# Product brief: panel-mounted digital time delay relay

## Who needs it, and why
Builders and maintainers of machine control cabinets need an on-delay timer that starts at power-on, shows its count, and switches after a set time. They plug it into wiring that already exists.

## What it does
- Delay of 1 to 999 s, in steps of 1 s. The outputs then stay switched until reset or loss of power.
- The delay is set from the front by finger, and can be read with the power off.
- The running count can be read in poor light, in digits at least 8 mm high.
- Setting takes at most 8 N and lasts 50,000 steps of any digit.
- A 30 N finger push on a control or the display does no harm.

## Electrical
- Supply 220 V AC, 50 Hz, −15/+10%; at most 3 VA.
- Two changeover contacts, 3 A at 250 V AC.
- Reset and pause by plain external contacts, insulated from the mains.
- Withstands 2,000 V for one minute.

## Fit
- Panel opening 46 x 77 mm; two M4 screws 90 mm apart, one above and one below it.
- Face at most 60 x 115 mm; overall depth with plug at most 125 mm; mass at most 250 g.
- Standard 11-pin round relay socket: pins 2.36 x 10 mm on a 19.05 mm circle; post 8 x 15 mm, with its key between pins 1 and 11.
- Existing wiring: supply on 1 and 2, contacts on 3–5 and 6–8, reset on 9–10, pause on 10–11.
- The socket is pushed on and pulled off from behind with up to 80 N.
- A unit is exchanged by pulling the socket and undoing the two panel screws.

## Environment
- −5 to 45 °C.
- IP40 in front, IP30 behind the panel.
- Plastics that enclose or carry mains parts: UL 94 V-0.

## Volume
- 50,000 a year.

**Design reasoning**

**What the cabinet fixes**

The body must pass a 46 x 77 opening and end in an 11-pin plug. Three loads matter: 80 N each way on the plug, 30 N on a control, and 2,000 V between circuits. All sizes are in mm.

**1. Three digits that can be read without power**

- A potentiometer with a dial loses: 270° over 999 s is 0.27° per second, which no finger can set.
- Keys with a stored number lose because the number disappears with the supply.
- I take three pushwheels at a pitch of 8, each with a minus button above and a plus button below. With its end caps the bank is 32 x 24.
- Each wheel reports in binary, over four weights and a common. That takes 15 leads for the bank; one contact per numeral would take 33.

**2. One press, one numeral**

- A button moves 3 mm. Its slanted pawl pushes a ten-point star, and because the two pawls work above and below the axle, they turn it opposite ways.
- The pawl stops about a degree short of the full 36°. A sprung rocker with a 90° nose finishes the step and holds the wheel.
- On the way back the pawl bends over the next tooth. It is 7.4 long and 0.8 thick and lifts about 0.55, so its strain is 1.5 × 0.8 × 0.55 / 7.4² = 1.2%. That calls for acetal, moulded in one piece with the button.
- The button's spring (wire 0.25, 15 coils, 0.30 N/mm) gives 0.75 N at rest and 1.6 N when pressed. The rest of the press is the detent and friction.

**3. Boards that run front to back**

- The switches reach 38 behind the face. Boards parallel to the panel would have to start behind them, far from the display.
- A single lengthwise board, 35 wide and 80 long, has 2,800 mm². The transformer would cover 900 of that, and mains and logic would share the rest.
- I use two lengthwise boards, 31.8 apart between their middles. The power board is at the top, and the logic board lies just above the switches. A small upright board between their front ends carries the display and joins them through two right-angle headers.
- The display is a bought three-digit LED unit with digits 9.1 high.

**4. A supply that keeps the control wires off the mains**

- A capacitor dropper is small, but it would put the reset and pause wires at mains potential.
- A switching supply would be lighter, but it puts more parts on the mains side, and the mass limit doesn't force it.
- I take a 50 Hz transformer on an EI 30 core with a 16 stack. The core weighs about 73 g (600 mm² × 16 × 7.65 g/cm³), so the mass limit speaks against a larger one.
- With 4,900 primary turns and 152 mm² of iron, the flux is 220 / (4.44 × 50 × 4,900 × 0.000152) = 1.33 T. With 345 secondary turns it gives 15.5 V off load.
- The windings lie in separate chambers, with a barrier between them and a rail of pins each. Barrier and cheeks stand 1.3 above the copper, and a V-0 epoxy fills the cup.
- The transformer hangs 27.8 below the power board, in a gap of 30.2.

**5. A case that opens in the middle**

- A one-piece box behind the face would mean plugging in the switch leads at the bottom of a deep hole.
- Instead the bezel carries a short collar, 45 x 76, that ends 19.8 behind the face. The electronics slide in, the switches are plugged in by hand, and a shell closes over everything.
- Pulling the socket loads the base, the shell's rear wall, two barbs and the collar's latch arms. Each barb bears on 9 x 0.68, so 40 N gives 6.5 MPa.
- Pushing the socket on loads two 2.9 tapping screws, and the shell's rim stops on the collar's board guides.
- Bezel, shell, switch housings and end caps are ABS V0. The base is PBT-GF30 V0, because leads are soldered to pins that already sit in it.

**6. A closed front**

- A 0.3 film covers the face inside a raised rim. A red polycarbonate filter, 1 thick, lies behind its window. The film is polycarbonate too, and both are grades rated V-0 at their thickness.
- The bank snaps in from the front. The buttons have 0.12 of play a side.

**Making 50,000 a year**

- **Bezel, shell, base, bobbin, cup:** injection moulded, with draft on the deep walls. Slides form the bezel's latch windows and the bobbin's bore; openings in the base let the mould reach the hooks' barbs.
- **Switch housings, caps, wheels, buttons, detents, windows:** injection moulded. The housings are open on one side and need a slide for their front openings, and the buttons need one for head and sign.
- **Numerals:** laser marked in white on the wheels' drums, whose acetal is a grade made for it.
- **Overlay and filter:** steel-rule die.
- **Contact pins:** cold headed brass, nickel plated, staked.
- **Bobbin pins:** cold headed brass, tinned, pressed in.
- **Springs:** coiled from spring steel wire.
- **Wipers:** progressive die, phosphor bronze, gold plated.
- **Core:** stamped and interlocked; E and I stay separate so that the bobbin can go on.
- **Windings:** wound on the bobbin and potted under vacuum.
- **Boards:** FR4, with edges left free for the guides. The code boards' tracks are plated in hard gold.
- **Bought:** LED display, output relay, headers, screws and electronic parts.

**Assembly**

1. Mark the numerals on the wheels' drums, with the studs as the stop, and stake the wipers on the wheels.
2. Load each housing with window, buttons, detent, wheel and springs, in that order. Close it with the code board, stake that and solder its leads.
3. Press three modules and two caps together.
4. Press the pins into the bobbin, wind it, bond the core round it, pot it in its cup, and solder it to the power board.
5. Stake the eleven pins in the base and solder their leads.
6. Join display, logic and power boards, snap on the base, connect its leads and test.
7. Lay filter and overlay in the bezel, and snap in the bank.
8. Slide in the electronics and plug in the switches.
9. Snap on the shell and drive two screws.

**Check against the brief**

The model still lacks the thermal fuse that is called for below, and its drums are drawn without their numerals.

- **1 to 999 s, set by finger, readable without power:** met by three ten-position wheels. Bare drums could not be read, so each carries the numerals 0 to 9, 4.5 high in fields of 5.6. There is no carry between digits. The start at power-on, and outputs that hold until reset or loss of power, aren't shown; the logic board's circuit and firmware have to be worked out for them.
- **Digits of 8, in poor light:** met, 9.1 and lit by LEDs.
- **At most 8 N:** to be tested; I estimate 5 to 7 N, depending on friction. At high friction a half-pressed wheel may hang near a tooth's crest and report a wrong delay. That stays open; the shape of teeth and nose has to be worked out against it.
- **50,000 steps:** to be tested. The code boards' tracks have hard gold, at a higher price per board, because thin immersion gold would wear sooner.
- **30 N on a button:** to be tested. The stop load passes through the code board to the axle's staked end, 1.6 in diameter, which has the closest hole. Two pegs 16.5 behind it take the twist, 30 × 8.55 / 16.5 = 16 N. The axle's end then carries √(30² + 16²) = 34 N, or 17 MPa of shear in ABS.
- **30 N on the display:** to be tested. The filter bows about 0.5 (0.0155 × 30 × 15.6² / 222) and so touches the display, 0.3 behind it. The load that this puts on the display board's headers must be calculated.
- **Supply of −15/+10%, at most 3 VA:** to be tested at both ends; 220 V × 8 mA = 1.8 VA, with the magnetising current still to be measured.
- **Two contacts, 3 A:** to be tested for heating.
- **Reset and pause insulated:** not shown yet, and basic insulation at best. Their pins lie beside mains pins with 3.0 between, so their cables must be treated like mains cables. The buyer must be asked whether the existing ones are. Creepage and clearance are still to be checked at the plug, on the power board and in the relay.
- **2,000 V:** to be tested on every unit.
- **Opening and screws:** met; the collar is 45 x 76 for 46 x 77, with holes of 5 for M4 at 90.
- **Face:** met, 52 x 104 of at most 60 x 115.
- **Depth:** met, 109.9 of at most 125, from button to post.
- **250 g:** estimated at 226 g, to be weighed.
- **Plug:** met; pins 2.36 x 10 on a 19.05 circle, post 8 x 15, and the key between pins 1 and 11 allows one position.
- **Existing wiring:** met by pin number. The commons are drawn on 3 and 6 and the normally open contacts on 4 and 7, which the buyer has yet to confirm.
- **80 N on the plug:** to be tested; the barbs bear 6.5 MPa.
- **Exchange:** met; socket off, two screws out.
- **−5 to 45 °C:** to be tested. 2.1 W through about 250 cm² gives roughly 15 K of rise. Protection against a shorted secondary is missed: it could overheat the transformer and start a fire. A thermal fuse must go in series with the primary before release. Its place in the resin and its joint with the winding's end have to be worked out, and its tripping temperature needs a trial with the secondary shorted.
- **IP40 and IP30:** met by gap size; under 0.4 in front (limit 1.0), and 1.4 at the latch slits behind (limit 2.5).
- **V-0:** the plastics are chosen for it, but the rating isn't shown at the thinnest walls, 0.95 in the floors of the switch housings, just under 0.8 in the bobbin, where draft thins it, and 0.9 in the cup. Grades rated at these must be named before release. Switch bank, film and filter close the bezel's openings, so ordinary ABS and unrated polycarbonate would miss it there. Switch housings and end caps are therefore V-0, as are film, filter and potting epoxy, besides bezel, shell, base, bobbin and cup. Wheels, buttons, detents and windows are unrated, which is enough, because the housings' walls and the FR4 code boards stand between them and the mains parts.

design.py (build123d, millimetres) builds the pieces and their assembly, and ends with product, the parts list, where each made piece names the folder of its shop programs. Its other words: bodies: what moves as one, the first standing still; joins: how the copies of a body hold; joints: a tree, each at 0 in the pose drawn; stops: copies that meet at the end of a range; followers: pushed along until they touch; plucks: bent aside at the tip; springs: their two ends; order: each copy with the way it comes from, and how far; show: about six seconds of the product at work; stands: false if it is held, hung or bolted down; mounted: what a wall, door or bench holds; in_place: wound, tied or threaded where it sits; limbs: a latch, tab or flap that bends as part of its piece; yearly: how many are made in a year; spec: the ratings, loads, sizes and flows of such a product; tools: tool points with their payload; harnesses: wires and cables with their ends, holds and runs, cut to length. Part 1 of 2:

FILE: design.py
"""Digital on-delay time relay for panel mounting: 220 V AC, 1 to 999 s, two changeover contacts of 3 A."""
from math import cos, pi, radians, sin, tan

from build123d import *


DRAFT, SNAP_PLAY, LATCH_PLAY = 0.5, 0.25, 0.1
SUB = Mode.SUBTRACT

# Face. Depths count back from the overlay's surface, heights from the middle of the face.
FACE_W, FACE_H, FACE_R = 52, 104, 2.5
RIM_W, RIM_H, RIM_R = 2, 1.2, 0.6
FILM, OVERLAY_W, OVERLAY_H, OVERLAY_R = 0.3, FACE_W - 2 * RIM_W - 0.3, FACE_H - 2 * RIM_W - 0.3, 0.3
PLATE_BACK = 2.8  # sits on the user's panel
HOLE_D, HOLE_PITCH = 5, 90  # for M4 panel screws
WINDOW_W, WINDOW_H, WINDOW_R, WINDOW_UP = 24.5, 15, 1.5, 20.5
FILTER_W, FILTER_H, FILTER_R, FILTER_T = 28, 19, 1, 1  # a red plate on a ledge, which keeps a finger off the display
DISPLAY_W, DISPLAY_H, DISPLAY_T = 22.5, 14, 7.2  # the standard 0.36 inch display of three digits
DISPLAY_UP, DISPLAY_FRONT, DISPLAY_PLAY = 19.5, 1.6, 0.8
DIGIT_W, DIGIT_H, DIGIT_PITCH, DIGIT_SLANT, SEGMENT_W = 5, 9.1, 7.5, 5, 0.75
BANK_UP, MODULES = -15.5, 3
LAND_W, LAND_H, LAND_OUT = 31.2, 23.4, 0.15  # the bank's seat, through the overlay

# Collar and shell, for a panel opening of 46 x 77
COLLAR_W, COLLAR_H, COLLAR_WALL, COLLAR_END = 45, 76, 1.8, 19.8
SHELL_W, SHELL_H, SHELL_R, SHELL_WALL, SHELL_FRONT, SHELL_BACK = 41.2, 72.2, 3.4, 1.6, 12.8, 86.8
SHELL_FLOOR = SHELL_BACK - SHELL_WALL
LATCH_W, BARB_W, BARB_H, BARB_LAND, BARB_BACK = 16, 9, 0.9, 0.6, 16
LATCH_WINDOW = (-BARB_W / 2 - 0.3, BARB_W / 2 + 0.3, SHELL_FRONT - 0.3, BARB_BACK + LATCH_PLAY)
GUIDE_IN, GUIDE_SLOT, GUIDE_RIB, GUIDE_PLAY, GUIDE_MOUTH = 16.4, 1.9, 1.2, 0.4, 0.6

# Plug: the standard 11-pin relay base B11-88
PINS, PIN_D, PIN_L, PIN_CIRCLE = 11, 2.36, 10, 19.05
POST_D, POST_L, KEY_W, KEY_H = 8, 15, 2.2, 1.2
SHANK_D, CUP_D, CUP_DEPTH, STAKE_D, STAKE_H = 1.8, 1, 2, PIN_D, 0.5
BASE_W, BASE_H, BASE_T, BOSS_D, PLUG_FACE, PLUG_T = 34.7, 65.6, 2, 28, 90, 3
BASE_FRONT = SHELL_FLOOR - BASE_T
SCREW_D, SCREW_L, PILOT_D, SCREW_PLACES = 2.9, 9.5, 2.5, [(-11, 15.5), (11, -15.5)]
JAW_X, JAW_W, JAW_L = 13.2, 2, 3  # a pair of jaws and a hook hold each rear corner of the boards
HOOK_IN, HOOK_H, HOOK_CATCH, HOOK_TIP, HOOK_BARB, HOOK_WINDOW = 16.1, 2.2, 74, 71.5, 0.6, 1.5

# Boards. Logic and power board lie one above the other, and the display board stands between them.
BOARD_W, BOARD_T, BOARD_FRONT, BOARD_END, NOTCH = 35, 1.6, 3, BASE_FRONT - 0.1, 1
LOGIC_UP, POWER_UP = -1.4, 30.4
LOGIC_TOP, POWER_UNDER = LOGIC_UP + BOARD_T / 2, POWER_UP - BOARD_T / 2
LOGIC_END, LEG_IN = 62, 11.5  # from here two bare legs go on, and the leads pass between them
UPRIGHT_W, UPRIGHT_BACK = 30, DISPLAY_FRONT + DISPLAY_T + BOARD_T
PAD_PITCH, LEAD_D, LEAD_L, LEAD_HOLE = 2.54, 0.5, 2.8, 0.8
LEAD_PLACES = [(side * (2.5 - k) * PAD_PITCH, side * 2 * PAD_PITCH) for side in (-1, 1) for k in range(6)]  # the display's pins, from 1 on
HEADER_PITCH, HEADER_T, HEADER_H, HEADER_REACH, LOGIC_WAYS, POWER_WAYS = 2, 2, 2.5, 3.3, 13, 3
RELAY_X, RELAY_Y = 4.5, 52.5
PIN_PADS = {pin: (x, RELAY_Y + y) for pin, x, y in (  # on the power board, by the number of their pin
    (1, -8.8, 18.5), (2, -7.5, 5), (3, -4, 20), (4, -4, 25), (5, -4, 15), (6, 13, 20), (7, 13, 25), (8, 13, 15))}

# Transformer, EI 30, potted in a cup. Its origin is the core's middle: Y runs back, Z away from the board.
CORE, STACK, CORE_UP, TRANSFORMER_DEPTH = 30, 16, 14, 34.2
TONGUE, LEG, CORE_WINDOW = CORE / 3, CORE / 6, CORE / 2
BOBBIN_END, BOBBIN_PLAY, BOBBIN_WALL, CHEEK, BARRIER = 7.4, 0.15, 0.9, 0.9, 1
TUBE_W, TUBE_H = TONGUE + 2 * (BOBBIN_PLAY + BOBBIN_WALL), STACK + 2 * (BOBBIN_PLAY + BOBBIN_WALL)
BUILD, MARGIN = 2.55, 1.3  # cheeks and barrier stand this far above the windings, and resin fills the rest
CHEEK_W, CHEEK_TOP = TUBE_W + 2 * (BUILD + MARGIN), TUBE_H / 2 + BUILD + MARGIN
PRIMARY_W = 6.9
SECONDARY_W = 2 * (BOBBIN_END - CHEEK) - BARRIER - PRIMARY_W
RAIL_W, RAIL_H, RAIL_END, RAIL_UNDER = 15, 3, 12.3, -11.25
SLOT_X, SLOT_W, SLOT_END, END_D = 2.5, 1, 9, 0.2  # each end of a winding leaves by a slot of its own
TAG_D, TAG_BORE, TAG_HOLE, TAG_L, TAG_SEAT, TAG_X, TAG_Y = 1.1, 1.09, 1.4, 7.8, 2, 5, 10
POT_WALL, POT_PLAY, RESIN_TOP = 0.9, 0.15, 0.5 - CORE_UP
VOLTS, HZ, PRIMARY_TURNS, SECONDARY_TURNS = 220, 50, 4900, 345  # 1.33 T, and 15.5 V off load

# Pushwheel module. Its origin is on the axle: X runs back, Y up, Z to the right.
PITCH, FLANGE_H, FLANGE_T, CAP_W = 8, 24, 1.5, 4
BEVEL_W, BEVEL_H, BEVEL_DEPTH, SIGHT_W, SIGHT_H = 5.3, 10.8, 1.2, 3.5, 6
BUTTON_W, BUTTON_H, BUTTON_UP, BUTTON_OUT, BUTTON_PLAY = 3.4, 2.4, 8, 3.2, 0.12
MARK_L, MARK_W, MARK_DEPTH = 2, 0.45, 0.35
# Inside of the module
INSIDE, BACK, BODY_H, WALL = -11.5, 19.8, 22, 1.1
FRONT, ROOF = INSIDE - FLANGE_T, BODY_H / 2 - WALL
CODE_T, CODE_END, CODE_TAIL_H = 0.8, 27, 14
FLOOR, LID = -3.05, PITCH / 2 - CODE_T
TAIL_PADS = [(CODE_END - 1.6, (k - 2) * PAD_PITCH) for k in range(5)]  # 1, 2, 4, 8 and common
BLADE_LOW, BLADE_TOP = -2.95, -1.85  # the layer in which star, pawls and detent work
BORE, AXLE_D, PEG_BOSS, PEG_D, PEG_L, PEG_GRIP, PEG_LEAD = 2.6, 2.4, 3.15, 1.6, 1.8, 0.1, 0.25
PEGS = [(16.5, 4.4), (16.5, -4.4)]  # each crushes the six flats of its hole, and holds the bank until the bezel shuts it in
RIVET_D, RIVET_TOP, RIVET_H = 2.3, 1.5, 0.45  # the axle's end, staked over the code board
POSITIONS, DRUM_R, DRUM_W, HUB_D, THRUST_D, PLAY = 10, 9, 3.5, 4.4, 3.8, 0.25
STEP = 360 / POSITIONS
STAR_R, STAR_ROOT, TOOTH_R, TOOTH_BASE = 4.3, 2.6, 0.2, 1.3
STROKE, SHOULDER_T, NECK_T, STEM_LOW, STEM_TOP = 3, 2, 1, 7.3, 9.8
PAWL_X, PAWL_Y, PAWL_T, PAWL_SLOPE, PAWL_NOSE, PAWL_LIFT = -3.6, 3, 0.86, 21, 0.25, 5
PAWL_ROOT = (INSIDE + NECK_T, PAWL_Y + (PAWL_X - INSIDE - NECK_T) * tan(radians(PAWL_SLOPE)))
DETENT_W, DETENT_ANGLE, DETENT_ARM, DETENT_SWING, PIVOT_D = 3, 45, 8, 11, 1.6
DETENT_PLACE = Rot(0, 0, STEP)  # its nose lies in this gap of the star, and its pivot on the tangent there
PIVOT = tuple((DETENT_PLACE * Pos(STAR_R - TOOTH_R, -DETENT_ARM)).position)[:2]
SEAT, SEAT_T, SPRING_UP, CHANNEL_TOP = 10.8, 1.2, (STEM_LOW + STEM_TOP) / 2, -1
BUTTON_PEG, DETENT_PEG = 3, 1.5  # a button's peg guides half of its pressed spring, which so stays straight
SPRING_D, SPRING_L, SPRING_FREE, SPRING_COILS = 2.3, BACK - SEAT, 11.5, 15
SPRING_WIRE, DETENT_WIRE = 0.25, 0.3
PANE_H, PANE_T, PANE_FRONT, CAP_T, CATCH_H = 7.4, 1.05, INSIDE + 0.05, 2.5, 0.65
BANK_CUT_W, BANK_CUT_H = MODULES * PITCH + 2 * CAP_T + 0.3, BODY_H + 0.3
TRACKS = {"C": 2.9, "8": 3.9, "4": 4.9, "2": 5.9, "1": 6.9}  # radius of the common and of each weight
FINGERS = {name: -radius if name in "C1" else radius for name, radius in TRACKS.items()}  # on both sides of the hub, so the wheel stays level
WIPER_T, FINGER_W, FINGER_ROOT, FINGER_TIP, WIPER_R, WIPER_RISE, WIPER_FALL = 0.12, 0.6, -5.3, 0.7, 0.4, 14, 20
WIPER_HALF = [(7.2, FINGER_ROOT), (7.2, -5.6), (4.6, -7.9)]
STUDS, STUD_D, STUD_HOLE, STUD_HEAD_D, STUD_HEAD_H = [(-4.2, -6.6), (4.2, -6.6)], 1.2, 1.3, 1.9, 0.45

PIN_PLACES = PolarLocations(PIN_CIRCLE / 2, PINS, -90 - 180 / PINS, -360, rotate=False).locations  # pin 1 first
TAG_PLACES = [(x, y) for y in (TAG_Y, -TAG_Y) for x in (-TAG_X, TAG_X)]  # primary, then secondary
HALF_TURN = Rot(0, 0, 180)


def at(z):
    return Plane.XY.offset(z)


def box(x0, x1, y0, y1):
    """A rectangle between limits."""
    return Rectangle(abs(x1 - x0), abs(y1 - y0), mode=Mode.PRIVATE).moved(Pos((x0 + x1) / 2, (y0 + y1) / 2))


def walls(part, axis=Axis.Z):
    """The faces that lie along the mould's pull."""
    return part.faces().filter_by(lambda face: abs(face.normal_at().dot(axis.direction)) < 1e-6)


def make_bezel():
    with BuildPart() as collar:
        with BuildSketch(at(PLATE_BACK)):
            RectangleRounded(COLLAR_W, COLLAR_H, SHELL_R + COLLAR_WALL)
            RectangleRounded(COLLAR_W - 2 * COLLAR_WALL, COLLAR_H - 2 * COLLAR_WALL, SHELL_R, mode=SUB)
        extrude(amount=COLLAR_END - PLATE_BACK)
        draft(walls(collar), at(PLATE_BACK), DRAFT)
        with BuildSketch(at(COLLAR_END)), GridLocations(LATCH_W + 1.4, COLLAR_H - COLLAR_WALL, 2, 2):  # slits free two latch arms
            Rectangle(1.4, 2 * COLLAR_WALL)
        extrude(amount=PLATE_BACK + 3 - COLLAR_END, taper=DRAFT, mode=SUB)
        with BuildSketch(Plane.XZ):
            add(box(*LATCH_WINDOW))
        extrude(amount=COLLAR_H, both=True, mode=SUB)
    with BuildPart() as bezel:
        with BuildSketch(at(-RIM_H)):
            RectangleRounded(FACE_W, FACE_H, FACE_R)
        extrude(amount=RIM_H + PLATE_BACK)
        draft(walls(bezel), at(PLATE_BACK), -2 * DRAFT)
        fillet(bezel.edges().group_by(Axis.Z)[0], RIM_R)
        with BuildSketch(at(-RIM_H)):
            Rectangle(FACE_W - 2 * RIM_W, FACE_H - 2 * RIM_W)
        extrude(amount=RIM_H + FILM, mode=SUB)
        with BuildSketch(at(FILM)), Locations((0, WINDOW_UP)):
            RectangleRounded(FILTER_W + 0.4, FILTER_H + 0.4, FILTER_R)
        extrude(amount=FILTER_T, mode=SUB)
        with BuildSketch(at(FILM)), Locations((0, BANK_UP)):
            RectangleRounded(LAND_W, LAND_H, OVERLAY_R)
        extrude(amount=-FILM - LAND_OUT)
        with BuildSketch(at(-LAND_OUT)):
            with GridLocations(0, HOLE_PITCH, 1, 2):
                Circle(HOLE_D / 2)
            with Locations((0, BANK_UP)):
                Rectangle(BANK_CUT_W, BANK_CUT_H)
            with Locations((0, DISPLAY_UP)):
                Rectangle(DISPLAY_W + 2 * DISPLAY_PLAY, DISPLAY_H + 2 * DISPLAY_PLAY)
        extrude(amount=LAND_OUT + PLATE_BACK, mode=SUB)
        add(collar.part)
        with BuildSketch(at(PLATE_BACK)):  # board guides, on whose ends the shell stops
            for up in (LOGIC_UP, POWER_UP):
                with Locations((0, up)), GridLocations(COLLAR_W / 2 - 1 + GUIDE_IN, GUIDE_SLOT + GUIDE_RIB, 2, 2):
                    Rectangle(COLLAR_W / 2 - 1 - GUIDE_IN, GUIDE_RIB)
                with Locations((0, up)), GridLocations(BOARD_W + GUIDE_RIB + GUIDE_PLAY, 0, 2, 1):
                    Rectangle(GUIDE_RIB, GUIDE_SLOT + GUIDE_RIB)
        extrude(amount=SHELL_FRONT - PLATE_BACK, taper=DRAFT)
        with BuildSketch(at(SHELL_FRONT)), Locations((0, LOGIC_UP), (0, POWER_UP)):  # their funnels
            Rectangle(BOARD_W + GUIDE_PLAY + 2 * GUIDE_MOUTH, GUIDE_SLOT + 2 * GUIDE_MOUTH)
        extrude(amount=-2, taper=20, mode=SUB)
    return bezel.part


def make_overlay():
    with BuildPart() as overlay:
        with BuildSketch():
            RectangleRounded(OVERLAY_W, OVERLAY_H, OVERLAY_R)
            with GridLocations(0, HOLE_PITCH, 1, 2):
                Circle(HOLE_D / 2, mode=SUB)
            with Locations((0, BANK_UP)):
                RectangleRounded(LAND_W + 0.2, LAND_H + 0.2, OVERLAY_R, mode=SUB)
            with Locations((0, WINDOW_UP)):
                RectangleRounded(WINDOW_W, WINDOW_H, WINDOW_R, mode=SUB)
        extrude(amount=FILM)
    return overlay.part


def make_filter():
    with BuildPart() as film:
        with BuildSketch():
            RectangleRounded(FILTER_W, FILTER_H, FILTER_R)
        extrude(amount=FILTER_T)
    return film.part


def make_shell():
    with BuildPart() as room:
        with BuildSketch(at(SHELL_FRONT)):
            RectangleRounded(SHELL_W - 2 * SHELL_WALL, SHELL_H - 2 * SHELL_WALL, SHELL_R - SHELL_WALL)
        extrude(amount=SHELL_FLOOR - SHELL_FRONT, taper=2 * DRAFT)
        fillet(room.edges().group_by(Axis.Z)[-1], 0.4)
    with BuildPart() as shell:
        with BuildSketch(at(SHELL_FRONT)):
            RectangleRounded(SHELL_W, SHELL_H, SHELL_R)
        extrude(amount=SHELL_BACK - SHELL_FRONT, taper=2 * DRAFT)
        fillet(shell.edges().group_by(Axis.Z)[-1], 1.5)
        add(room.part, mode=SUB)
        with BuildSketch(Plane.YZ):  # barbs for the collar's latch arms
            top = SHELL_H / 2
            Polygon((top - 0.5, SHELL_FRONT), (top, SHELL_FRONT), (top + BARB_H, BARB_BACK - BARB_LAND), (top + BARB_H, BARB_BACK), (top - 0.5, BARB_BACK), align=None)
            mirror(about=Plane.YZ)
        extrude(amount=BARB_W / 2, both=True)
        with BuildSketch(at(SHELL_FLOOR)):
            Circle(BOSS_D / 2 + 0.2)
            with Locations(*SCREW_PLACES):
                Circle(SCREW_D / 2 + 0.15)
        extrude(amount=SHELL_WALL, mode=SUB)
    return shell.part


def hook_windows():
    """The mould reaches the barbs of the base's hooks through these."""
    with BuildPart() as windows:
        with BuildSketch(at(HOOK_CATCH)), Locations((0, LOGIC_UP), (0, POWER_UP)), GridLocations(2 * HOOK_IN - HOOK_WINDOW, 0, 2, 1):
            Rectangle(HOOK_WINDOW, HOOK_H + 0.4)
        extrude(amount=SHELL_FLOOR - HOOK_CATCH, taper=-DRAFT)
    return windows.part


def make_base():
    inner, pilot, edge = PLUG_FACE - PLUG_T, SCREW_L - SHELL_WALL + 0.7, BASE_W / 2
    with BuildPart() as hooks:  # they snap into the boards' notches
        with BuildSketch(Plane.XZ):
            Polygon((HOOK_IN, BASE_FRONT), (HOOK_IN, HOOK_CATCH), (HOOK_IN - HOOK_BARB, HOOK_CATCH), (HOOK_IN - HOOK_BARB, HOOK_CATCH - 0.5),
                    (HOOK_IN + 0.3, HOOK_TIP), (edge - 0.3, HOOK_TIP), (edge, BASE_FRONT), align=None)
        extrude(amount=HOOK_H / 2, both=True)
        draft(hooks.faces().filter_by(Axis.Y), at(BASE_FRONT), -DRAFT)
        mirror(about=Plane.YZ)
    with BuildPart() as base:
        with BuildSketch(at(BASE_FRONT)):
            RectangleRounded(BASE_W, BASE_H, 1.2)
        extrude(amount=BASE_T)
        with BuildSketch(Plane.XZ):  # the boss, whose chamfer finds the shell's hole
            r = BOSS_D / 2
            Polygon((0, SHELL_FLOOR), (r, SHELL_FLOOR), (r - 0.07, PLUG_FACE - 1), (r - 1, PLUG_FACE), (0, PLUG_FACE), align=None)
        revolve(axis=Axis.Z)
        with BuildSketch(at(BASE_FRONT)):
            Circle(BOSS_D / 2 - BASE_T)
        extrude(amount=inner - BASE_FRONT, taper=2 * DRAFT, mode=SUB)
        with BuildSketch(Plane.XZ):  # post of the 11-pin relay base
            r, tip = POST_D / 2, PLUG_FACE + POST_L
            Polygon((0, PLUG_FACE), (r + 0.05, PLUG_FACE), (r - 0.08, tip - 0.8), (r - 0.8, tip), (0, tip), align=None)
        revolve(axis=Axis.Z)
        with BuildSketch(at(PLUG_FACE)):  # its key, between pins 11 and 1
            add(box(-KEY_W / 2, KEY_W / 2, -POST_D / 2 - KEY_H, -POST_D / 2 + 1))
        extrude(amount=POST_L - 1.5, taper=DRAFT)
        with BuildSketch(at(inner)):
            Circle(POST_D / 2 - 1.7)
        extrude(amount=PLUG_T + POST_L - 2, taper=DRAFT, mode=SUB)
        with BuildSketch(at(inner)), PolarLocations(PIN_CIRCLE / 2, PINS, -90):  # ribs lengthen the creepage
            Rectangle(5.5, 1)
        extrude(amount=-2.5)
        with BuildSketch(at(inner)), Locations(*PIN_PLACES):
            Circle(SHANK_D / 2 + 0.05)
        extrude(amount=PLUG_T, mode=SUB)
        with BuildSketch(at(BASE_FRONT)), Locations((0, LOGIC_UP), (0, POWER_UP)), GridLocations(2 * JAW_X, GUIDE_SLOT + GUIDE_RIB, 2, 2):
            Rectangle(JAW_W, GUIDE_RIB)
        extrude(amount=-JAW_L, taper=3)
        with Locations((0, LOGIC_UP), (0, POWER_UP)):
            add(hooks.part)
        add(hook_windows(), mode=SUB)
        with BuildSketch(at(BASE_FRONT)), Locations(*SCREW_PLACES):
            Circle(SCREW_D + 0.1)
        extrude(amount=BASE_T - pilot - 1.2, taper=DRAFT)
        with BuildSketch(at(SHELL_FLOOR)), Locations(*SCREW_PLACES):  # blind, so the screws stay insulated
            Circle(PILOT_D / 2)
        extrude(amount=-pilot, mode=SUB)
    return base.part


def pin_profile(tail_d=STAKE_D, tail_l=STAKE_H):
    """Half section of a contact pin, as (r, z) from the plug's face; the tail is a solder cup."""
    end, cup = -PLUG_T - tail_l, -PLUG_T - STAKE_H + CUP_DEPTH
    tail = [(tail_d / 2, end), (tail_d / 2, -PLUG_T), (SHANK_D / 2, -PLUG_T)] if tail_d > SHANK_D else [(SHANK_D / 2, end)]
    return [(0, cup), (CUP_D / 2, cup), (CUP_D / 2, end), *tail, (SHANK_D / 2, 0), (PIN_D / 2, 0), (PIN_D / 2, PIN_L - 0.8), (PIN_D / 4, PIN_L), (0, PIN_L)]


def make_pin(*tail):
    with BuildPart() as pin:
        with BuildSketch(Plane.XZ):
            Polygon(*pin_profile(*tail), align=None)
        revolve(axis=Axis.Z)
    return pin.part


def make_screw():
    """Pan-head tapping screw."""
    with BuildPart() as screw:
        with BuildSketch(Plane.XZ):
            Polygon((0, -SCREW_L), (0.3, -SCREW_L), (SCREW_D / 2, 2.3 - SCREW_L), (SCREW_D / 2, 0), (2.75, 0), (2.75, 1.4), (1.8, 2.4), (0, 2.4), align=None)
        revolve(axis=Axis.Z)
        with BuildSketch(at(2.4)):
            Rectangle(3, 0.7)
            Rectangle(0.7, 3)
        extrude(amount=-1.4, mode=SUB)
    return screw.part


def header_row(ways, y=UPRIGHT_BACK + HEADER_REACH):
    return [((k - (ways - 1) / 2) * HEADER_PITCH, y) for k in range(ways)]


def board_outline():
    """A board from the bezel to the base, notched for the base's hooks."""
    edge, head, start, catch = BOARD_W / 2, HOOK_IN - 0.1, HOOK_TIP - 1, HOOK_CATCH + LATCH_PLAY
    with BuildSketch() as outline:
        Polygon((0, BOARD_FRONT), (edge, BOARD_FRONT), (edge, start), (head - NOTCH, start), (head - NOTCH, catch), (head, catch), (head, BOARD_END), (0, BOARD_END), align=None)
        fillet(outline.vertices().group_by(Axis.X)[1], 0.5)
        mirror(about=Plane.YZ)
    return outline.sketch


def make_logic_board():
    with BuildPart() as board:
        with BuildSketch():
            add(board_outline())
            with Locations((0, BOARD_END)):
                RectangleRounded(2 * LEG_IN, 2 * (BOARD_END - LOGIC_END), 2, mode=SUB)
            with Locations(*header_row(LOGIC_WAYS)):
                Circle(LEAD_HOLE / 2, mode=SUB)
        extrude(amount=BOARD_T)
    return board.part


def make_power_board():
    with BuildPart() as board:
        with BuildSketch():
            add(board_outline())
            with Locations(*header_row(POWER_WAYS)):
                Circle(LEAD_HOLE / 2, mode=SUB)
            with Locations((0, TRANSFORMER_DEPTH)), Locations(*TAG_PLACES):
                Circle(TAG_HOLE / 2, mode=SUB)
        extrude(amount=BOARD_T)
    return board.part


def make_display_board():
    with BuildPart() as board:
        with BuildSketch():
            add(box(-UPRIGHT_W / 2, UPRIGHT_W / 2, LOGIC_TOP, POWER_UNDER))
            with Locations(*header_row(LOGIC_WAYS, LOGIC_TOP + HEADER_H / 2), *header_row(POWER_WAYS, POWER_UNDER - HEADER_H / 2)):
                Circle(LEAD_HOLE / 2, mode=SUB)
            with Locations((0, DISPLAY_UP)), Locations(*LEAD_PLACES):
                Circle(LEAD_HOLE / 2, mode=SUB)
        extrude(amount=BOARD_T)
    return board.part


def make_header(ways):
    """Right-angle pin header, whose insulator lies in the corner between two boards."""
    with BuildPart() as pin:
        with BuildLine(Plane.YZ):
            FilletPolyline((-LEAD_L, HEADER_H / 2), (HEADER_REACH, HEADER_H / 2), (HEADER_REACH, -LEAD_L), radius=0.5)
        with BuildSketch(Plane.XZ.offset(LEAD_L)), Locations((0, HEADER_H / 2)):
            Rectangle(LEAD_D, LEAD_D)
        sweep()
    with BuildPart() as header:
        Box(ways * HEADER_PITCH, HEADER_T, HEADER_H, align=(Align.CENTER, Align.MIN, Align.MIN))
        with Locations(*header_row(ways, 0)):
            add(pin.part)
    return header.part


def make_segments():
    """The light-guiding resin of the display: 21 bars and 3 points on one slab. Z points at the viewer."""
    w, h, s = (DIGIT_W - SEGMENT_W) / 2, (DIGIT_H - SEGMENT_W) / 2, SEGMENT_W / 2
    bars = [((-w, y), (w, y)) for y in (-h, 0, h)] + [((x, y), (x, y + h)) for x in (-w, w) for y in (-h, 0)]
    with BuildPart() as segments:
        with BuildSketch(), GridLocations(DIGIT_PITCH, 0, MODULES, 1):
            for a, b in bars:
                along = (Vector(b) - Vector(a)).normalized()
                a, b, across = Vector(a) + along * 0.15, Vector(b) - along * 0.15, Vector(-along.Y, along.X) * s
                corners = [a, a + along * s - across, b - along * s - across, b, b - along * s + across, a + along * s + across]
                Polygon(*[(p.X + p.Y * tan(radians(DIGIT_SLANT)), p.Y) for p in corners], align=None)
            with Locations((w + 0.85, -h)):
                Circle(0.42)
        extrude(amount=-1)
        with BuildSketch(at(-1)):
            Rectangle(DISPLAY_W - 0.6, DISPLAY_H - 1)
        extrude(amount=1 - DISPLAY_T + 1.5)
    return segments.part


def make_display():
    """Reflector of the display, with its two rows of pins."""
    with BuildPart() as display:
        Box(DISPLAY_W, DISPLAY_H, DISPLAY_T, align=(Align.CENTER, Align.CENTER, Align.MAX))
        add(make_segments(), mode=SUB)
        with BuildSketch(at(-DISPLAY_T)), Locations(*LEAD_PLACES):
            Circle(LEAD_D / 2)
        extrude(amount=-LEAD_L)
    return display.part


def make_bobbin():
    """Mains at the rear and low voltage at the front: each has its own chamber, slots and rail of pins."""
    with BuildPart() as rails:
        with BuildSketch(Plane.YZ):
            top = RAIL_UNDER + RAIL_H
            Polygon((BOBBIN_END, RAIL_UNDER), (RAIL_END, RAIL_UNDER), (RAIL_END, top - 0.05), (BOBBIN_END, top), align=None)
        extrude(amount=RAIL_W / 2, both=True)
        mirror(about=Plane.XZ)
    with BuildPart() as bobbin:
        with BuildSketch():
            with GridLocations(0, 2 * BOBBIN_END - CHEEK, 1, 2):
                Rectangle(CHEEK_W, CHEEK)
            with Locations((0, (SECONDARY_W - PRIMARY_W) / 2)):
                Rectangle(CHEEK_W, BARRIER)
        extrude(amount=CHEEK_TOP)
        with BuildSketch():
            Rectangle(TUBE_W, 2 * BOBBIN_END - CHEEK)
        extrude(amount=TUBE_H / 2)
        draft(walls(bobbin).filter_by(lambda face: abs(face.center().Y) < BOBBIN_END - 0.1), Plane.XY, DRAFT)
        mirror(about=Plane.XY)
        add(rails.part)
        add(bobbin_bore(), mode=SUB)
        with BuildSketch(at(-TUBE_H / 2)), GridLocations(2 * SLOT_X, SLOT_END + BOBBIN_END - CHEEK, 2, 2):
            Rectangle(SLOT_W, SLOT_END - BOBBIN_END + CHEEK)
        extrude(amount=-BUILD - MARGIN, taper=-DRAFT, mode=SUB)
        with BuildSketch(at(RAIL_UNDER)), Locations(*TAG_PLACES):
            Circle(TAG_BORE / 2)
        extrude(amount=TAG_SEAT, mode=SUB)
    return bobbin.part


def bobbin_bore():
    with BuildPart() as bore:
        with BuildSketch(Plane.XZ):
            Rectangle(TONGUE + 2 * BOBBIN_PLAY, STACK + 2 * BOBBIN_PLAY)
        extrude(amount=BOBBIN_END, taper=-DRAFT)
        mirror(about=Plane.XZ)
    return bore.part


def make_winding(width):
    """The coil against the +Y cheek. Its start and finish pass the slots, and are wrapped and soldered round two pins."""
    cheek, wrap, bend = BOBBIN_END - CHEEK, RAIL_UNDER - 1.1, (BOBBIN_END + SLOT_END) / 2
    with BuildPart() as winding:
        with BuildSketch(Plane.XZ.offset(-cheek)):
            RectangleRounded(TUBE_W + 2 * BUILD, TUBE_H + 2 * BUILD, BUILD)
            Rectangle(TUBE_W, TUBE_H, mode=SUB)
        extrude(amount=width)
        for side, z in ((-1, -TUBE_H / 2 - END_D), (1, END_D - TUBE_H / 2 - BUILD)):
            with BuildLine():
                FilletPolyline((side * SLOT_X, cheek - 1, z), (side * SLOT_X, bend, z), (side * SLOT_X, bend, wrap), (side * TAG_X, TAG_Y, wrap), radius=0.3)
            with BuildSketch(Plane.XZ.offset(1 - cheek)), Locations((side * SLOT_X, z)):
                Circle(END_D / 2)
            sweep()
        with Locations((0, TAG_Y, wrap)), GridLocations(2 * TAG_X, 0, 2, 1):
            Cylinder(TAG_D / 2 + END_D, 1)
            Cylinder(TAG_D / 2 + 0.02, 1, mode=SUB)
    return winding.part


def make_primary():
    return make_winding(PRIMARY_W)


def make_secondary():
    return make_winding(SECONDARY_W)


def make_core_e():
    with BuildPart() as core:
        with BuildSketch():
            add(box(-CORE / 2, CORE / 2, -CORE_WINDOW / 2, CORE_WINDOW / 2 + LEG))
            with GridLocations(TONGUE + LEG, 0, 2, 1):
                Rectangle(LEG, CORE_WINDOW, mode=SUB)
        extrude(amount=STACK / 2, both=True)
    return core.part


def make_core_i():
    with BuildPart() as core, Locations((0, -(CORE_WINDOW + LEG) / 2)):
        Box(CORE, LEG, STACK)
    return core.part


def pot_room(top=-CORE_UP):
    """The inside of the cup, from the floor that the bobbin stands on. Two ribs at each end carry the core."""
    with BuildPart() as room:
        with BuildSketch(at(CHEEK_TOP)):
            RectangleRounded(CORE + 2 * POT_PLAY, CORE_WINDOW + 2 * (LEG + POT_PLAY), 0.3)
        extrude(amount=top - CHEEK_TOP, taper=-DRAFT)
        with BuildSketch(at(STACK / 2)), GridLocations(CORE - 2, CORE_WINDOW + LEG, 2, 2):
            Rectangle(3, POT_WALL)
        extrude(amount=CHEEK_TOP - STACK / 2, taper=-DRAFT, mode=SUB)
    return room.part


def make_cup():
    with BuildPart() as cup:
        with BuildSketch(at(CHEEK_TOP + POT_WALL)):
            RectangleRounded(CORE + 2 * (POT_PLAY + POT_WALL), CORE_WINDOW + 2 * (LEG + POT_PLAY + POT_WALL), 0.3 + POT_WALL)
        extrude(amount=-CORE_UP - CHEEK_TOP - POT_WALL, taper=-DRAFT)
        add(pot_room(), mode=SUB)
    return cup.part


def make_potting():
    """Resin that fills the cup, and covers windings, core and joints."""
    with BuildPart() as resin:
        add(pot_room(RESIN_TOP))
        for part in (make_bobbin(), make_core_e(), make_core_i(), make_primary(), HALF_TURN * make_secondary()):
            add(part, mode=SUB)
        with Locations((0, 0, RAIL_UNDER)), Locations(*TAG_PLACES):
            add(make_tag(), mode=SUB)
    return resin.solids().sort_by(SortBy.VOLUME)[-1]


def tag_profile():
    """Half section of a bobbin pin; its collar seats on the rail."""
    r = TAG_D / 2
    return [(0, TAG_SEAT - TAG_L), (r, TAG_SEAT - TAG_L), (r, -0.5), (r + 0.3, -0.5), (r + 0.3, 0), (r, 0), (r, TAG_SEAT), (0, TAG_SEAT)]


def make_tag():
    with BuildPart() as tag:
        with BuildSketch(Plane.XZ):
            Polygon(*tag_profile(), align=None)
        revolve(axis=Axis.Z)
    return tag.part


def make_housing(staked=True):
    groove, upright = INSIDE + PANE_T + 0.2, (Align.CENTER, Align.CENTER, Align.MIN)
    with BuildPart() as housing:
        with BuildSketch(at(-PITCH / 2)):
            add(box(FRONT, INSIDE, -FLANGE_H / 2, FLANGE_H / 2))
        extrude(amount=PITCH)
        with BuildSketch(at(-PITCH / 2)):
            add(box(INSIDE, BACK + WALL, -BODY_H / 2, BODY_H / 2))
        extrude(amount=PITCH / 2 + LID)
        with BuildSketch(at(FLOOR)):
            add(box(INSIDE, BACK, -ROOF, ROOF))
            add(box(INSIDE, groove + WALL, PANE_H / 2 + 0.1, PANE_H / 2 + 0.1 + WALL), mode=SUB)  # groove for the window
            add(box(groove, groove + WALL, SIGHT_H / 2 + 0.1, PANE_H / 2 + 0.1 + WALL), mode=SUB)
            mirror(about=Plane.XZ, mode=Mode.INTERSECT)
            Circle(AXLE_D / 2, mode=SUB)
            with Locations(*PEGS):
                Circle(PEG_BOSS / 2, mode=SUB)
        extrude(amount=LID - FLOOR, mode=SUB)
        draft(walls(housing).filter_by(lambda face: face.center().X > INSIDE - 0.1), at(FLOOR), DRAFT)
        with BuildSketch(at(FLOOR)):  # guides of the buttons
            add(box(2, BACK + 0.5, STEM_LOW - 1.1, STEM_LOW - 0.1))
            mirror(about=Plane.XZ)
        extrude(amount=BLADE_TOP - FLOOR - 0.05)
        with BuildSketch(at(FLOOR)), Locations(PIVOT):  # the detent's pivot
            Circle(PIVOT_D / 2)
        extrude(amount=BLADE_TOP - FLOOR + 0.1)
        with BuildSketch(at(FLOOR)):  # the springs lie in channels beside these
            add(box(SEAT + STROKE + 0.5, BACK + 0.5, SPRING_D / 2 + 0.4, STEM_LOW - 0.1))
            mirror(about=Plane.XZ)
        extrude(amount=CHANNEL_TOP - FLOOR)
        front = housing.faces().sort_by(Axis.X)[0]
        fillet(front.edges().filter_by(Axis.Z), 0.4)
        with BuildSketch(Plane.YZ.offset(FRONT)):
            Rectangle(BEVEL_H, BEVEL_W)
        with BuildSketch(Plane.YZ.offset(FRONT + BEVEL_DEPTH)):
            Rectangle(SIGHT_H, SIGHT_W)
        loft(mode=SUB)
        with BuildSketch(Plane.YZ.offset(FRONT)):
            Rectangle(SIGHT_H, SIGHT_W)
            with GridLocations(2 * BUTTON_UP, 0, 2, 1):
                Rectangle(BUTTON_H + 2 * BUTTON_PLAY, BUTTON_W + 2 * BUTTON_PLAY)
        extrude(amount=FLANGE_T, mode=SUB)
        with BuildSketch(at(LID)), Locations(*PEGS):  # through the code board into the next module
            Circle(PEG_D / 2)
        extrude(amount=CODE_T + PEG_L)
        chamfer(housing.edges().group_by(Axis.Z)[-1], PEG_LEAD)
        with BuildSketch(at(-PITCH / 2)), Locations(*PEGS):
            RegularPolygon((PEG_D - PEG_GRIP) / 2, 6, major_radius=False)
        extrude(amount=PEG_L + 1, mode=SUB)
        with Locations((0, 0, -PITCH / 2)):  # room for the neighbour's staked head
            Cone(RIVET_D / 2 + 0.15, RIVET_TOP / 2, RIVET_H + 0.15, align=upright, mode=SUB)
        head = Cone(RIVET_D / 2, RIVET_TOP / 2, RIVET_H, align=upright, mode=Mode.PRIVATE)
        with Locations((0, 0, LID)):
            Cylinder(PEG_D / 2, CODE_T + (0 if staked else head.volume / (pi * PEG_D**2 / 4)), align=upright)
        if staked:
            add(head.moved(Pos(0, 0, PITCH / 2)))
    return housing.part


def make_cap(side):
    """End cap, from its inner face: side -1 is the left one, with pegs; +1 the right one, with holes."""
    top, catch = BODY_H / 2, INSIDE + LAND_OUT + PLATE_BACK + SNAP_PLAY
    with BuildPart() as cap:
        with BuildSketch():
            add(box(FRONT, INSIDE, -FLANGE_H / 2, FLANGE_H / 2))
        extrude(amount=side * CAP_W)
        fillet(cap.edges().filter_by(lambda edge: edge.center().X < INSIDE - 0.1 and abs(edge.center().Z) > 0.1), 0.4)
        with BuildSketch():  # plate with two snap arms
            Polygon((INSIDE, 0), (BACK + WALL, 0), (BACK + WALL, top), (catch + 5, top), (catch + 0.6, top + CATCH_H), (catch, top + CATCH_H), (catch, top),
                    (INSIDE + 1.3, top), (INSIDE + 1.3, top - 1.3), (6, top - 1.3), (6, top - 3), (INSIDE, top - 3), align=None)
            mirror(about=Plane.XZ)
        extrude(amount=CAP_T, dir=(0, 0, side))
        if side < 0:
            with BuildSketch(), Locations(*PEGS):
                Circle(PEG_D / 2)
            extrude(amount=PEG_L)
            chamfer(cap.edges().group_by(Axis.Z)[-1], PEG_LEAD)
        else:
            with BuildSketch():
                Circle(RIVET_D / 2 + 0.15)
                with Locations(*PEGS):
                    RegularPolygon((PEG_D - PEG_GRIP) / 2, 6, major_radius=False)
            extrude(amount=CAP_T, mode=SUB)
    return cap.part


def make_left_cap():
    return make_cap(-1)


def make_right_cap():
    return make_cap(1)


def make_pane():
    with BuildPart() as pane:
        with BuildSketch(Plane.YZ.offset(PANE_FRONT)):
            add(box(-PANE_H / 2, PANE_H / 2, FLOOR, LID - PLAY))
        extrude(amount=PANE_T)
    return pane.part


def make_wheel(staked=True):
    """Numeral drum and star; the studs are longer before they are staked over the wiper."""
    web = DRUM_W / 2 - WALL
    with BuildPart() as wheel:
        with BuildSketch(at(DRUM_W / 2)):
            Circle(DRUM_R)
            with PolarLocations(DRUM_R, POSITIONS, STEP / 2):  # ticks between the numerals' fields
                Rectangle(0.25, 0.25, rotation=45, mode=SUB)
        extrude(amount=PLAY - DRUM_W)
        draft(walls(wheel), at(DRUM_W / 2), -DRAFT)
        with BuildSketch(at(web)):
            Circle(DRUM_R - WALL)
        extrude(amount=-DRUM_W, mode=SUB)
        with BuildSketch(at(web)):  # the star
            Circle(STAR_ROOT)
            with PolarLocations(0, POSITIONS, STEP / 2):
                Polygon((STAR_ROOT - 0.15, -TOOTH_BASE / 2), (STAR_R - TOOTH_R, -TOOTH_R), (STAR_R - TOOTH_R, TOOTH_R), (STAR_ROOT - 0.15, TOOTH_BASE / 2), align=None)
            with PolarLocations(STAR_R - TOOTH_R, POSITIONS, STEP / 2):
                Circle(TOOTH_R)
        extrude(amount=BLADE_LOW - web)
        with BuildSketch(at(web)):
            Circle(HUB_D / 2)
        extrude(amount=LID - PLAY - web)
        with BuildSketch(at(BLADE_LOW)):  # a small thrust face drags little
            Circle(THRUST_D / 2)
        extrude(amount=FLOOR + 0.02 - BLADE_LOW)
        Hole(BORE / 2)
        head = STUD_HEAD_H if staked else STUD_HEAD_H * (STUD_HEAD_D / STUD_D) ** 2
        with BuildSketch(at(DRUM_W / 2)), Locations(*STUDS):
            Circle(STUD_D / 2)
        extrude(amount=WIPER_T)
        with BuildSketch(at(DRUM_W / 2 + WIPER_T)), Locations(*STUDS):
            Circle((STUD_HEAD_D if staked else STUD_D) / 2)
        extrude(amount=head)
    return wheel.part


def finger_straight():
    """Length of a wiper finger between its bends, so that its knuckle lies on the code board."""
    bends = (2 * WIPER_R + WIPER_T) * (1 - cos(radians(WIPER_RISE)))
    return (LID - DRUM_W / 2 - WIPER_T - bends) / sin(radians(WIPER_RISE))


def make_wiper():
    """Five sprung fingers, one on each track of the code board."""
    mid = WIPER_R + WIPER_T / 2
    with BuildPart() as wiper:
        with BuildSketch():
            Polygon(*[(-x, y) for x, y in WIPER_HALF], *reversed(WIPER_HALF), align=None)
            with Locations(*STUDS):
                Circle(STUD_HOLE / 2, mode=SUB)
        extrude(amount=WIPER_T)
        for radius in FINGERS.values():
            with BuildLine(Plane.YZ.offset(radius)):
                root = JernArc(Vector(radius, FINGER_ROOT, WIPER_T / 2), Vector(0, 1, 0), mid, WIPER_RISE)
                arm = Line(root @ 1, root @ 1 + (root % 1) * finger_straight())
                knuckle = JernArc(arm @ 1, arm % 1, mid, -WIPER_RISE - WIPER_FALL)
                Line(knuckle @ 1, knuckle @ 1 + (knuckle % 1) * FINGER_TIP)
            with BuildSketch(Plane.XZ.offset(-FINGER_ROOT)), Locations((radius, WIPER_T / 2)):
                Rectangle(FINGER_W, WIPER_T)
            sweep()
    return wiper.part


def spring_seat(low, high, peg):
    """The plate that a spring pushes on and the code board guides, with the spring's peg."""
    with BuildPart() as seat:
        with BuildSketch(at(BLADE_TOP)):
            add(box(SEAT - SEAT_T, SEAT, low, high))
        extrude(amount=LID - 0.1 - BLADE_TOP, taper=DRAFT)
        with BuildSketch(Plane.YZ.offset(SEAT - 0.5)), Locations(((low + high) / 2, BLADE_TOP)):
            Circle(SPRING_D / 2 - DETENT_WIRE - 0.1)
        extrude(amount=peg + 0.5)
    return seat.part


def make_button(plus):
    root_x, root_y = PAWL_ROOT
    nose = (PAWL_X + PAWL_NOSE, PAWL_Y + PAWL_T - PAWL_NOSE * tan(radians(PAWL_SLOPE)))  # leans forward, so the push runs along the pawl
    with BuildPart() as shoulder:  # meets the front wall at rest and the code board at the stroke's end
        with BuildSketch(at(BLADE_TOP)):
            add(box(INSIDE, INSIDE + SHOULDER_T, STEM_LOW, STEM_TOP))
        extrude(amount=PITCH / 2 - 0.1 - BLADE_TOP)
        with BuildSketch(at(BLADE_TOP)):  # a web backs the pawl's root
            add(box(INSIDE, root_x, root_y, STEM_LOW))
        extrude(amount=BUTTON_W / 2 - BLADE_TOP)
        draft(walls(shoulder).sort_by(Axis.X)[1:], at(BLADE_TOP), DRAFT)
    with BuildPart() as button:
        with BuildSketch(Plane.YZ.offset(INSIDE)), Locations((BUTTON_UP, 0)):
            Rectangle(BUTTON_H, BUTTON_W)
        extrude(amount=-FLANGE_T - BUTTON_OUT, taper=DRAFT)
        chamfer(button.edges().group_by(Axis.X)[0], 0.2)
        with BuildSketch(Plane.YZ.offset(FRONT - BUTTON_OUT)), Locations((BUTTON_UP, 0)):
            SlotOverall(MARK_L, MARK_W, rotation=90)
            if plus:
                SlotOverall(MARK_L - 0.2, MARK_W)
        extrude(amount=MARK_DEPTH, mode=SUB)
        with BuildSketch(at(BLADE_LOW)):  # stem and springy pawl
            Polygon((INSIDE, root_y), PAWL_ROOT, (PAWL_X, PAWL_Y), nose, (root_x, root_y + PAWL_T), (root_x, STEM_LOW + 0.8),
                    (PAWL_X, STEM_LOW), (SEAT, STEM_LOW), (SEAT, STEM_TOP), (INSIDE, STEM_TOP), align=None)
        extrude(amount=BLADE_TOP - BLADE_LOW)
        add(shoulder.part)
        add(spring_seat(STEM_LOW, STEM_TOP, BUTTON_PEG))
        chamfer(button.edges().group_by(Axis.X)[-1], PEG_LEAD)
        if plus:
            mirror(about=Plane.XZ, mode=Mode.REPLACE)
    return button.part


def make_minus_button():
    return make_button(False)


def make_plus_button():
    return make_button(True)


def make_detent():
    """Rocker whose V nose rests between two teeth of the star. The teeth's side thrust runs through its pivot."""
    slope, tip = tan(radians(DETENT_ANGLE)), STAR_R - TOOTH_R
    nose = tip * cos(radians(STEP / 2)) - tip * sin(radians(STEP / 2)) / slope + TOOTH_R / sin(radians(DETENT_ANGLE))
    heel, half = nose + DETENT_W / 2 / slope, DETENT_W / 2
    head = [tuple((DETENT_PLACE * Pos(*corner)).position)[:2] for corner in ((heel + 1, half), (heel, half), (nose, 0), (heel, -half), (tip - half, -DETENT_ARM))]
    with BuildPart() as detent:
        with BuildSketch(at(BLADE_LOW)) as blade:
            Polygon(*head, (PIVOT[0] + half, PIVOT[1]), (SEAT, -half), (SEAT, half), (SEAT - SEAT_T, half), align=None)
            fillet(blade.vertices().sort_by(Axis.X)[0], 0.12)
            with Locations(PIVOT):
                Circle(PIVOT_D / 2 + 1)
                Circle(PIVOT_D / 2 + 0.1, mode=SUB)
        extrude(amount=BLADE_TOP - BLADE_LOW)
        add(spring_seat(-half, half, DETENT_PEG))
    return detent.part


def make_spring(wire=SPRING_WIRE):
    with BuildPart() as spring:
        with BuildSketch():
            Circle(SPRING_D / 2)
            Circle(SPRING_D / 2 - wire, mode=SUB)
        extrude(amount=SPRING_L)
    return spring.part


def make_detent_spring():
    return make_spring(DETENT_WIRE)


def make_code_board():
    with BuildPart() as board:
        with BuildSketch() as outline:
            add(box(INSIDE + SHOULDER_T + STROKE, BACK + WALL, 0.1 - BODY_H / 2, BODY_H / 2 - 0.1))
            add(box(INSIDE + 0.1, 0, 1 - STEM_LOW, STEM_LOW - 1))
            add(box(BACK, CODE_END, -CODE_TAIL_H / 2, CODE_TAIL_H / 2))
            fillet(outline.vertices().filter_by(lambda corner: abs(corner.Y) < ROOF), 0.8)
            Circle(PEG_D / 2 + 0.05, mode=SUB)
            with Locations(*PEGS):
                Circle(PEG_D / 2 + 0.1, mode=SUB)
        extrude(amount=CODE_T)
    return board.part

# Places in the product
MID = FACE_H / 2
CASE = Plane((0, 0, MID), x_dir=(-1, 0, 0), z_dir=(0, 1, 0)).location
DISPLAY = Plane((0, DISPLAY_FRONT, MID + DISPLAY_UP), x_dir=(1, 0, 0), z_dir=(0, -1, 0)).location
UPRIGHT = Plane((0, UPRIGHT_BACK, MID), x_dir=(1, 0, 0), z_dir=(0, -1, 0)).location
LOGIC, POWER = (Pos(0, 0, MID + up + BOARD_T / 2) * Rot(0, 180, 0) for up in (LOGIC_UP, POWER_UP))  # their parts hang down
TRANSFORMER = POWER * Pos(0, TRANSFORMER_DEPTH, BOARD_T + CORE_UP)
BANK = Plane((0, -INSIDE - LAND_OUT, MID + BANK_UP), x_dir=(0, 1, 0), z_dir=(1, 0, 0)).location
SWITCHES = [BANK * Pos(0, 0, (k - (MODULES - 1) / 2) * PITCH) for k in range(MODULES)]
SPRINGS = {"minus": SPRING_UP, "plus": -SPRING_UP, "detent": 0}

if __name__ == "__main__":
    housing, pane, wheel, wiper, code_board = make_housing(), make_pane(), make_wheel(), make_wiper(), make_code_board()
    minus, plus, detent, spring, detent_spring = make_minus_button(), make_plus_button(), make_detent(), make_spring(), make_detent_spring()
    pin, screw, tag = make_pin(), make_screw(), make_tag()
    assembly = Compound(children=[
        CASE * make_bezel(),  # Bezel-1
        CASE * make_overlay(),  # Overlay-1
        CASE * Pos(0, WINDOW_UP, FILM) * make_filter(),  # Filter-1
        CASE * make_shell(),  # Shell-1
        CASE * make_base(),  # Base-1
        *[CASE * place * Pos(0, 0, PLUG_FACE) * pin for place in PIN_PLACES],  # Pin
        *[CASE * Pos(x, up, SHELL_BACK) * screw for x, up in SCREW_PLACES],  # Screw
        LOGIC * make_logic_board(),  # Logic board-1
        UPRIGHT * make_display_board(),  # Display board-1
        LOGIC * Pos(0, UPRIGHT_BACK) * Rot(0, 180, 0) * make_header(LOGIC_WAYS),  # Logic header-1
        POWER * Pos(0, UPRIGHT_BACK, BOARD_T) * make_header(POWER_WAYS),  # Power header-1
        DISPLAY * make_display(),  # Display-1
        DISPLAY * make_segments(),  # LED segments-1
        POWER * make_power_board(),  # Power board-1
        TRANSFORMER * make_bobbin(),  # Bobbin-1
        TRANSFORMER * make_primary(),  # Primary winding-1
        TRANSFORMER * HALF_TURN * make_secondary(),  # Secondary winding-1
        TRANSFORMER * make_core_e(),  # Core E-1
        TRANSFORMER * make_core_i(),  # Core I-1
        TRANSFORMER * make_cup(),  # Transformer cup-1
        TRANSFORMER * make_potting(),  # Potting-1
        *[TRANSFORMER * Pos(x, y, RAIL_UNDER) * tag for x, y in TAG_PLACES],  # Bobbin pin
        SWITCHES[0] * Pos(0, 0, -PITCH / 2) * make_left_cap(),  # Left end cap-1
        SWITCHES[-1] * Pos(0, 0, PITCH / 2) * make_right_cap(),  # Right end cap-1
        *[place * housing for place in SWITCHES],  # Switch housing
        *[place * pane for place in SWITCHES],  # Window
        *[place * wheel for place in SWITCHES],  # Wheel
        *[place * Pos(0, 0, DRUM_W / 2) * wiper for place in SWITCHES],  # Wiper
        *[place * minus for place in SWITCHES],  # Minus button
        *[place * plus for place in SWITCHES],  # Plus button
        *[place * detent for place in SWITCHES],  # Detent
        *[place * Pos(SEAT, up, BLADE_TOP) * Rot(0, 90, 0) * spring for place in SWITCHES for up in (SPRING_UP, -SPRING_UP)],  # Spring
        *[place * Pos(SEAT, 0, BLADE_TOP) * Rot(0, 90, 0) * detent_spring for place in SWITCHES],  # Detent spring
        *[place * Pos(0, 0, LID) * code_board for place in SWITCHES],  # Code board
    ])


def point(place, *local):
    """A point of a placed piece, in the product's frame."""
    return [round(v, 3) for v in (place * Pos(*local)).position]


def made(folder, material, finish, **more):
    return {"folder": folder, "material": material, "finish": finish, **more}


DISPLAY_NAME = "3-digit LED display 9.1 mm, high-efficiency red, common cathode, 0.1 W"
BEIGE, UP, DOWN, RIGHT, LEFT, REAR, AHEAD = "#bfb490 plastic", [0, 0, 1], [0, 0, -1], [1, 0, 0], [-1, 0, 0], [0, 1, 0], [0, -1, 0]

# The three switches: a button's pawl pushes the star one step, and the detent holds it there.
bodies, joins, joints, stops, followers, limbs, springs, modules = {"case": []}, [], [], [], [], [], [], []
for n, place in enumerate(SWITCHES, 1):
    frame, rotor, board = f"Switch housing-{n}", f"Wheel-{n}", f"Code board-{n}"
    coils = [f"Spring-{2 * n - 1}", f"Spring-{2 * n}", f"Detent spring-{n}"]
    bodies |= {f"wheel {n}": [rotor, f"Wiper-{n}"], f"minus {n}": [f"Minus button-{n}"], f"plus {n}": [f"Plus button-{n}"], f"detent {n}": [f"Detent-{n}"]}
    joins += [[rotor, f"Wiper-{n}", "stake"], [frame, board, "stake"], [frame, f"Switch housing-{n + 1}" if n < MODULES else "Right end cap-1", "press"]]
    joints += [{"name": f"wheel {n}", "type": "hinge", "on": "case", "moves": f"wheel {n}", "at": point(place, 0, 0, 0), "axis": RIGHT, "holds_by": [f"Detent-{n}", rotor]},
               {"name": f"detent {n}", "type": "hinge", "on": "case", "moves": f"detent {n}", "at": point(place, *PIVOT, BLADE_TOP), "axis": LEFT, "range": [0, DETENT_SWING]}]
    followers += [{"joint": f"wheel {n}", "between": [rotor, f"plus pawl {n}", f"minus pawl {n}"], "pushed": True},  # the detent finishes a short or long step
                  {"joint": f"detent {n}", "between": [f"Detent-{n}", rotor], "toward": -1}]
    for (name, up), coil in zip(SPRINGS.items(), coils):
        springs += [{"copy": coil, "from": [f"{name} {n}", point(place, SEAT, up, BLADE_TOP)], "to": ["case", point(place, BACK, up, BLADE_TOP)]}]
    for name, side in (("minus", 1), ("plus", -1)):
        key = f"{name.title()} button-{n}"
        joints += [{"name": f"{name} {n}", "type": "slide", "on": "case", "moves": f"{name} {n}", "at": point(place, SEAT, SPRINGS[name], BLADE_TOP), "axis": REAR, "range": [0, STROKE]}]
        stops += [{"joint": f"{name} {n}", "at": 0, "between": [key, frame]}, {"joint": f"{name} {n}", "at": STROKE, "between": [key, board]}]
        low, high = sorted((side * (PAWL_Y - 0.3), side * (STEM_LOW - 0.05)))
        limbs += [{"name": f"{name} pawl {n}", "of": key, "box": [[PAWL_ROOT[0] + 0.05, low, BLADE_LOW - 0.1], [PAWL_X + PAWL_NOSE + 0.3, high, BLADE_TOP + 0.1]],
                   "at": point(place, PAWL_ROOT[0], side * (PAWL_ROOT[1] + PAWL_T / 2), (BLADE_LOW + BLADE_TOP) / 2), "axis": [side, 0, 0], "range": [0, PAWL_LIFT]}]
    modules += [
        {"group": f"rotor {n}", "steps": [{"put": [f"Wiper-{n}"]}, {"put": [rotor], "from": LEFT, "travel": 5}]},
        {"group": f"switch {n}", "steps": [
            {"put": [frame]},
            {"put": [f"Window-{n}"], "from": RIGHT, "travel": 10},
            {"put": [f"Minus button-{n}", f"Plus button-{n}"], "path": [[0, FLANGE_T + BUTTON_OUT + 0.1, 0], [12, 0, 0]]},
            {"put": [f"Detent-{n}"], "from": RIGHT, "travel": 10},
            {"put": [f"@rotor {n}"], "from": RIGHT, "travel": 12},
            {"put": coils, "from": RIGHT, "travel": 10},  # after the wheel, so that the detent is still free when it drops in
            {"put": [board], "from": RIGHT, "travel": 6}]}]


def cup(pin):
    """The solder cup in a pin's tail."""
    return {"on": f"Pin-{pin}", "by": "solder", "at": point(CASE * PIN_PLACES[pin - 1], 0, 0, PLUG_FACE - PLUG_T - STAKE_H), "out": AHEAD}


# Wiring. Pins 1 and 2: supply; 3 to 5 and 6 to 8: changeover contacts; 9 to 10: reset; 10 to 11: pause.
# Leads are soldered to the plug and to the code boards on the bench; their other ends follow when these meet the boards.
PIN_LEADS = {1: ("L", "brown", 0.01, 50), 2: ("N", "blue", 0.01, 52), 3: ("COM1", "yellow", 3, 48), 4: ("NO1", "orange", 3, 42), 5: ("NC1", "white", 3, 42),
             6: ("COM2", "yellow", 3, 42), 7: ("NO2", "orange", 3, 38), 8: ("NC2", "white", 3, 46)}  # net, colour, amps, length
CONTROL_LEADS = {9: ("CLEAR_IN", "violet"), 10: ("GND", "black"), 11: ("PAUSE_IN", "grey")}
harnesses = [{"name": f"Pin lead {k}", "after": "Pin-1", "runs": [["a", length, "b"]], "wires": [[net, "a.1", "b.1", f"AWG22 {colour}", amps]],
              "ends": {"a": {"board": "Power board-1", "ref": f"J{k}", "out": DOWN, "after": "@plug"}, "b": cup(k)}}
             for k, (net, colour, amps, length) in PIN_LEADS.items()]
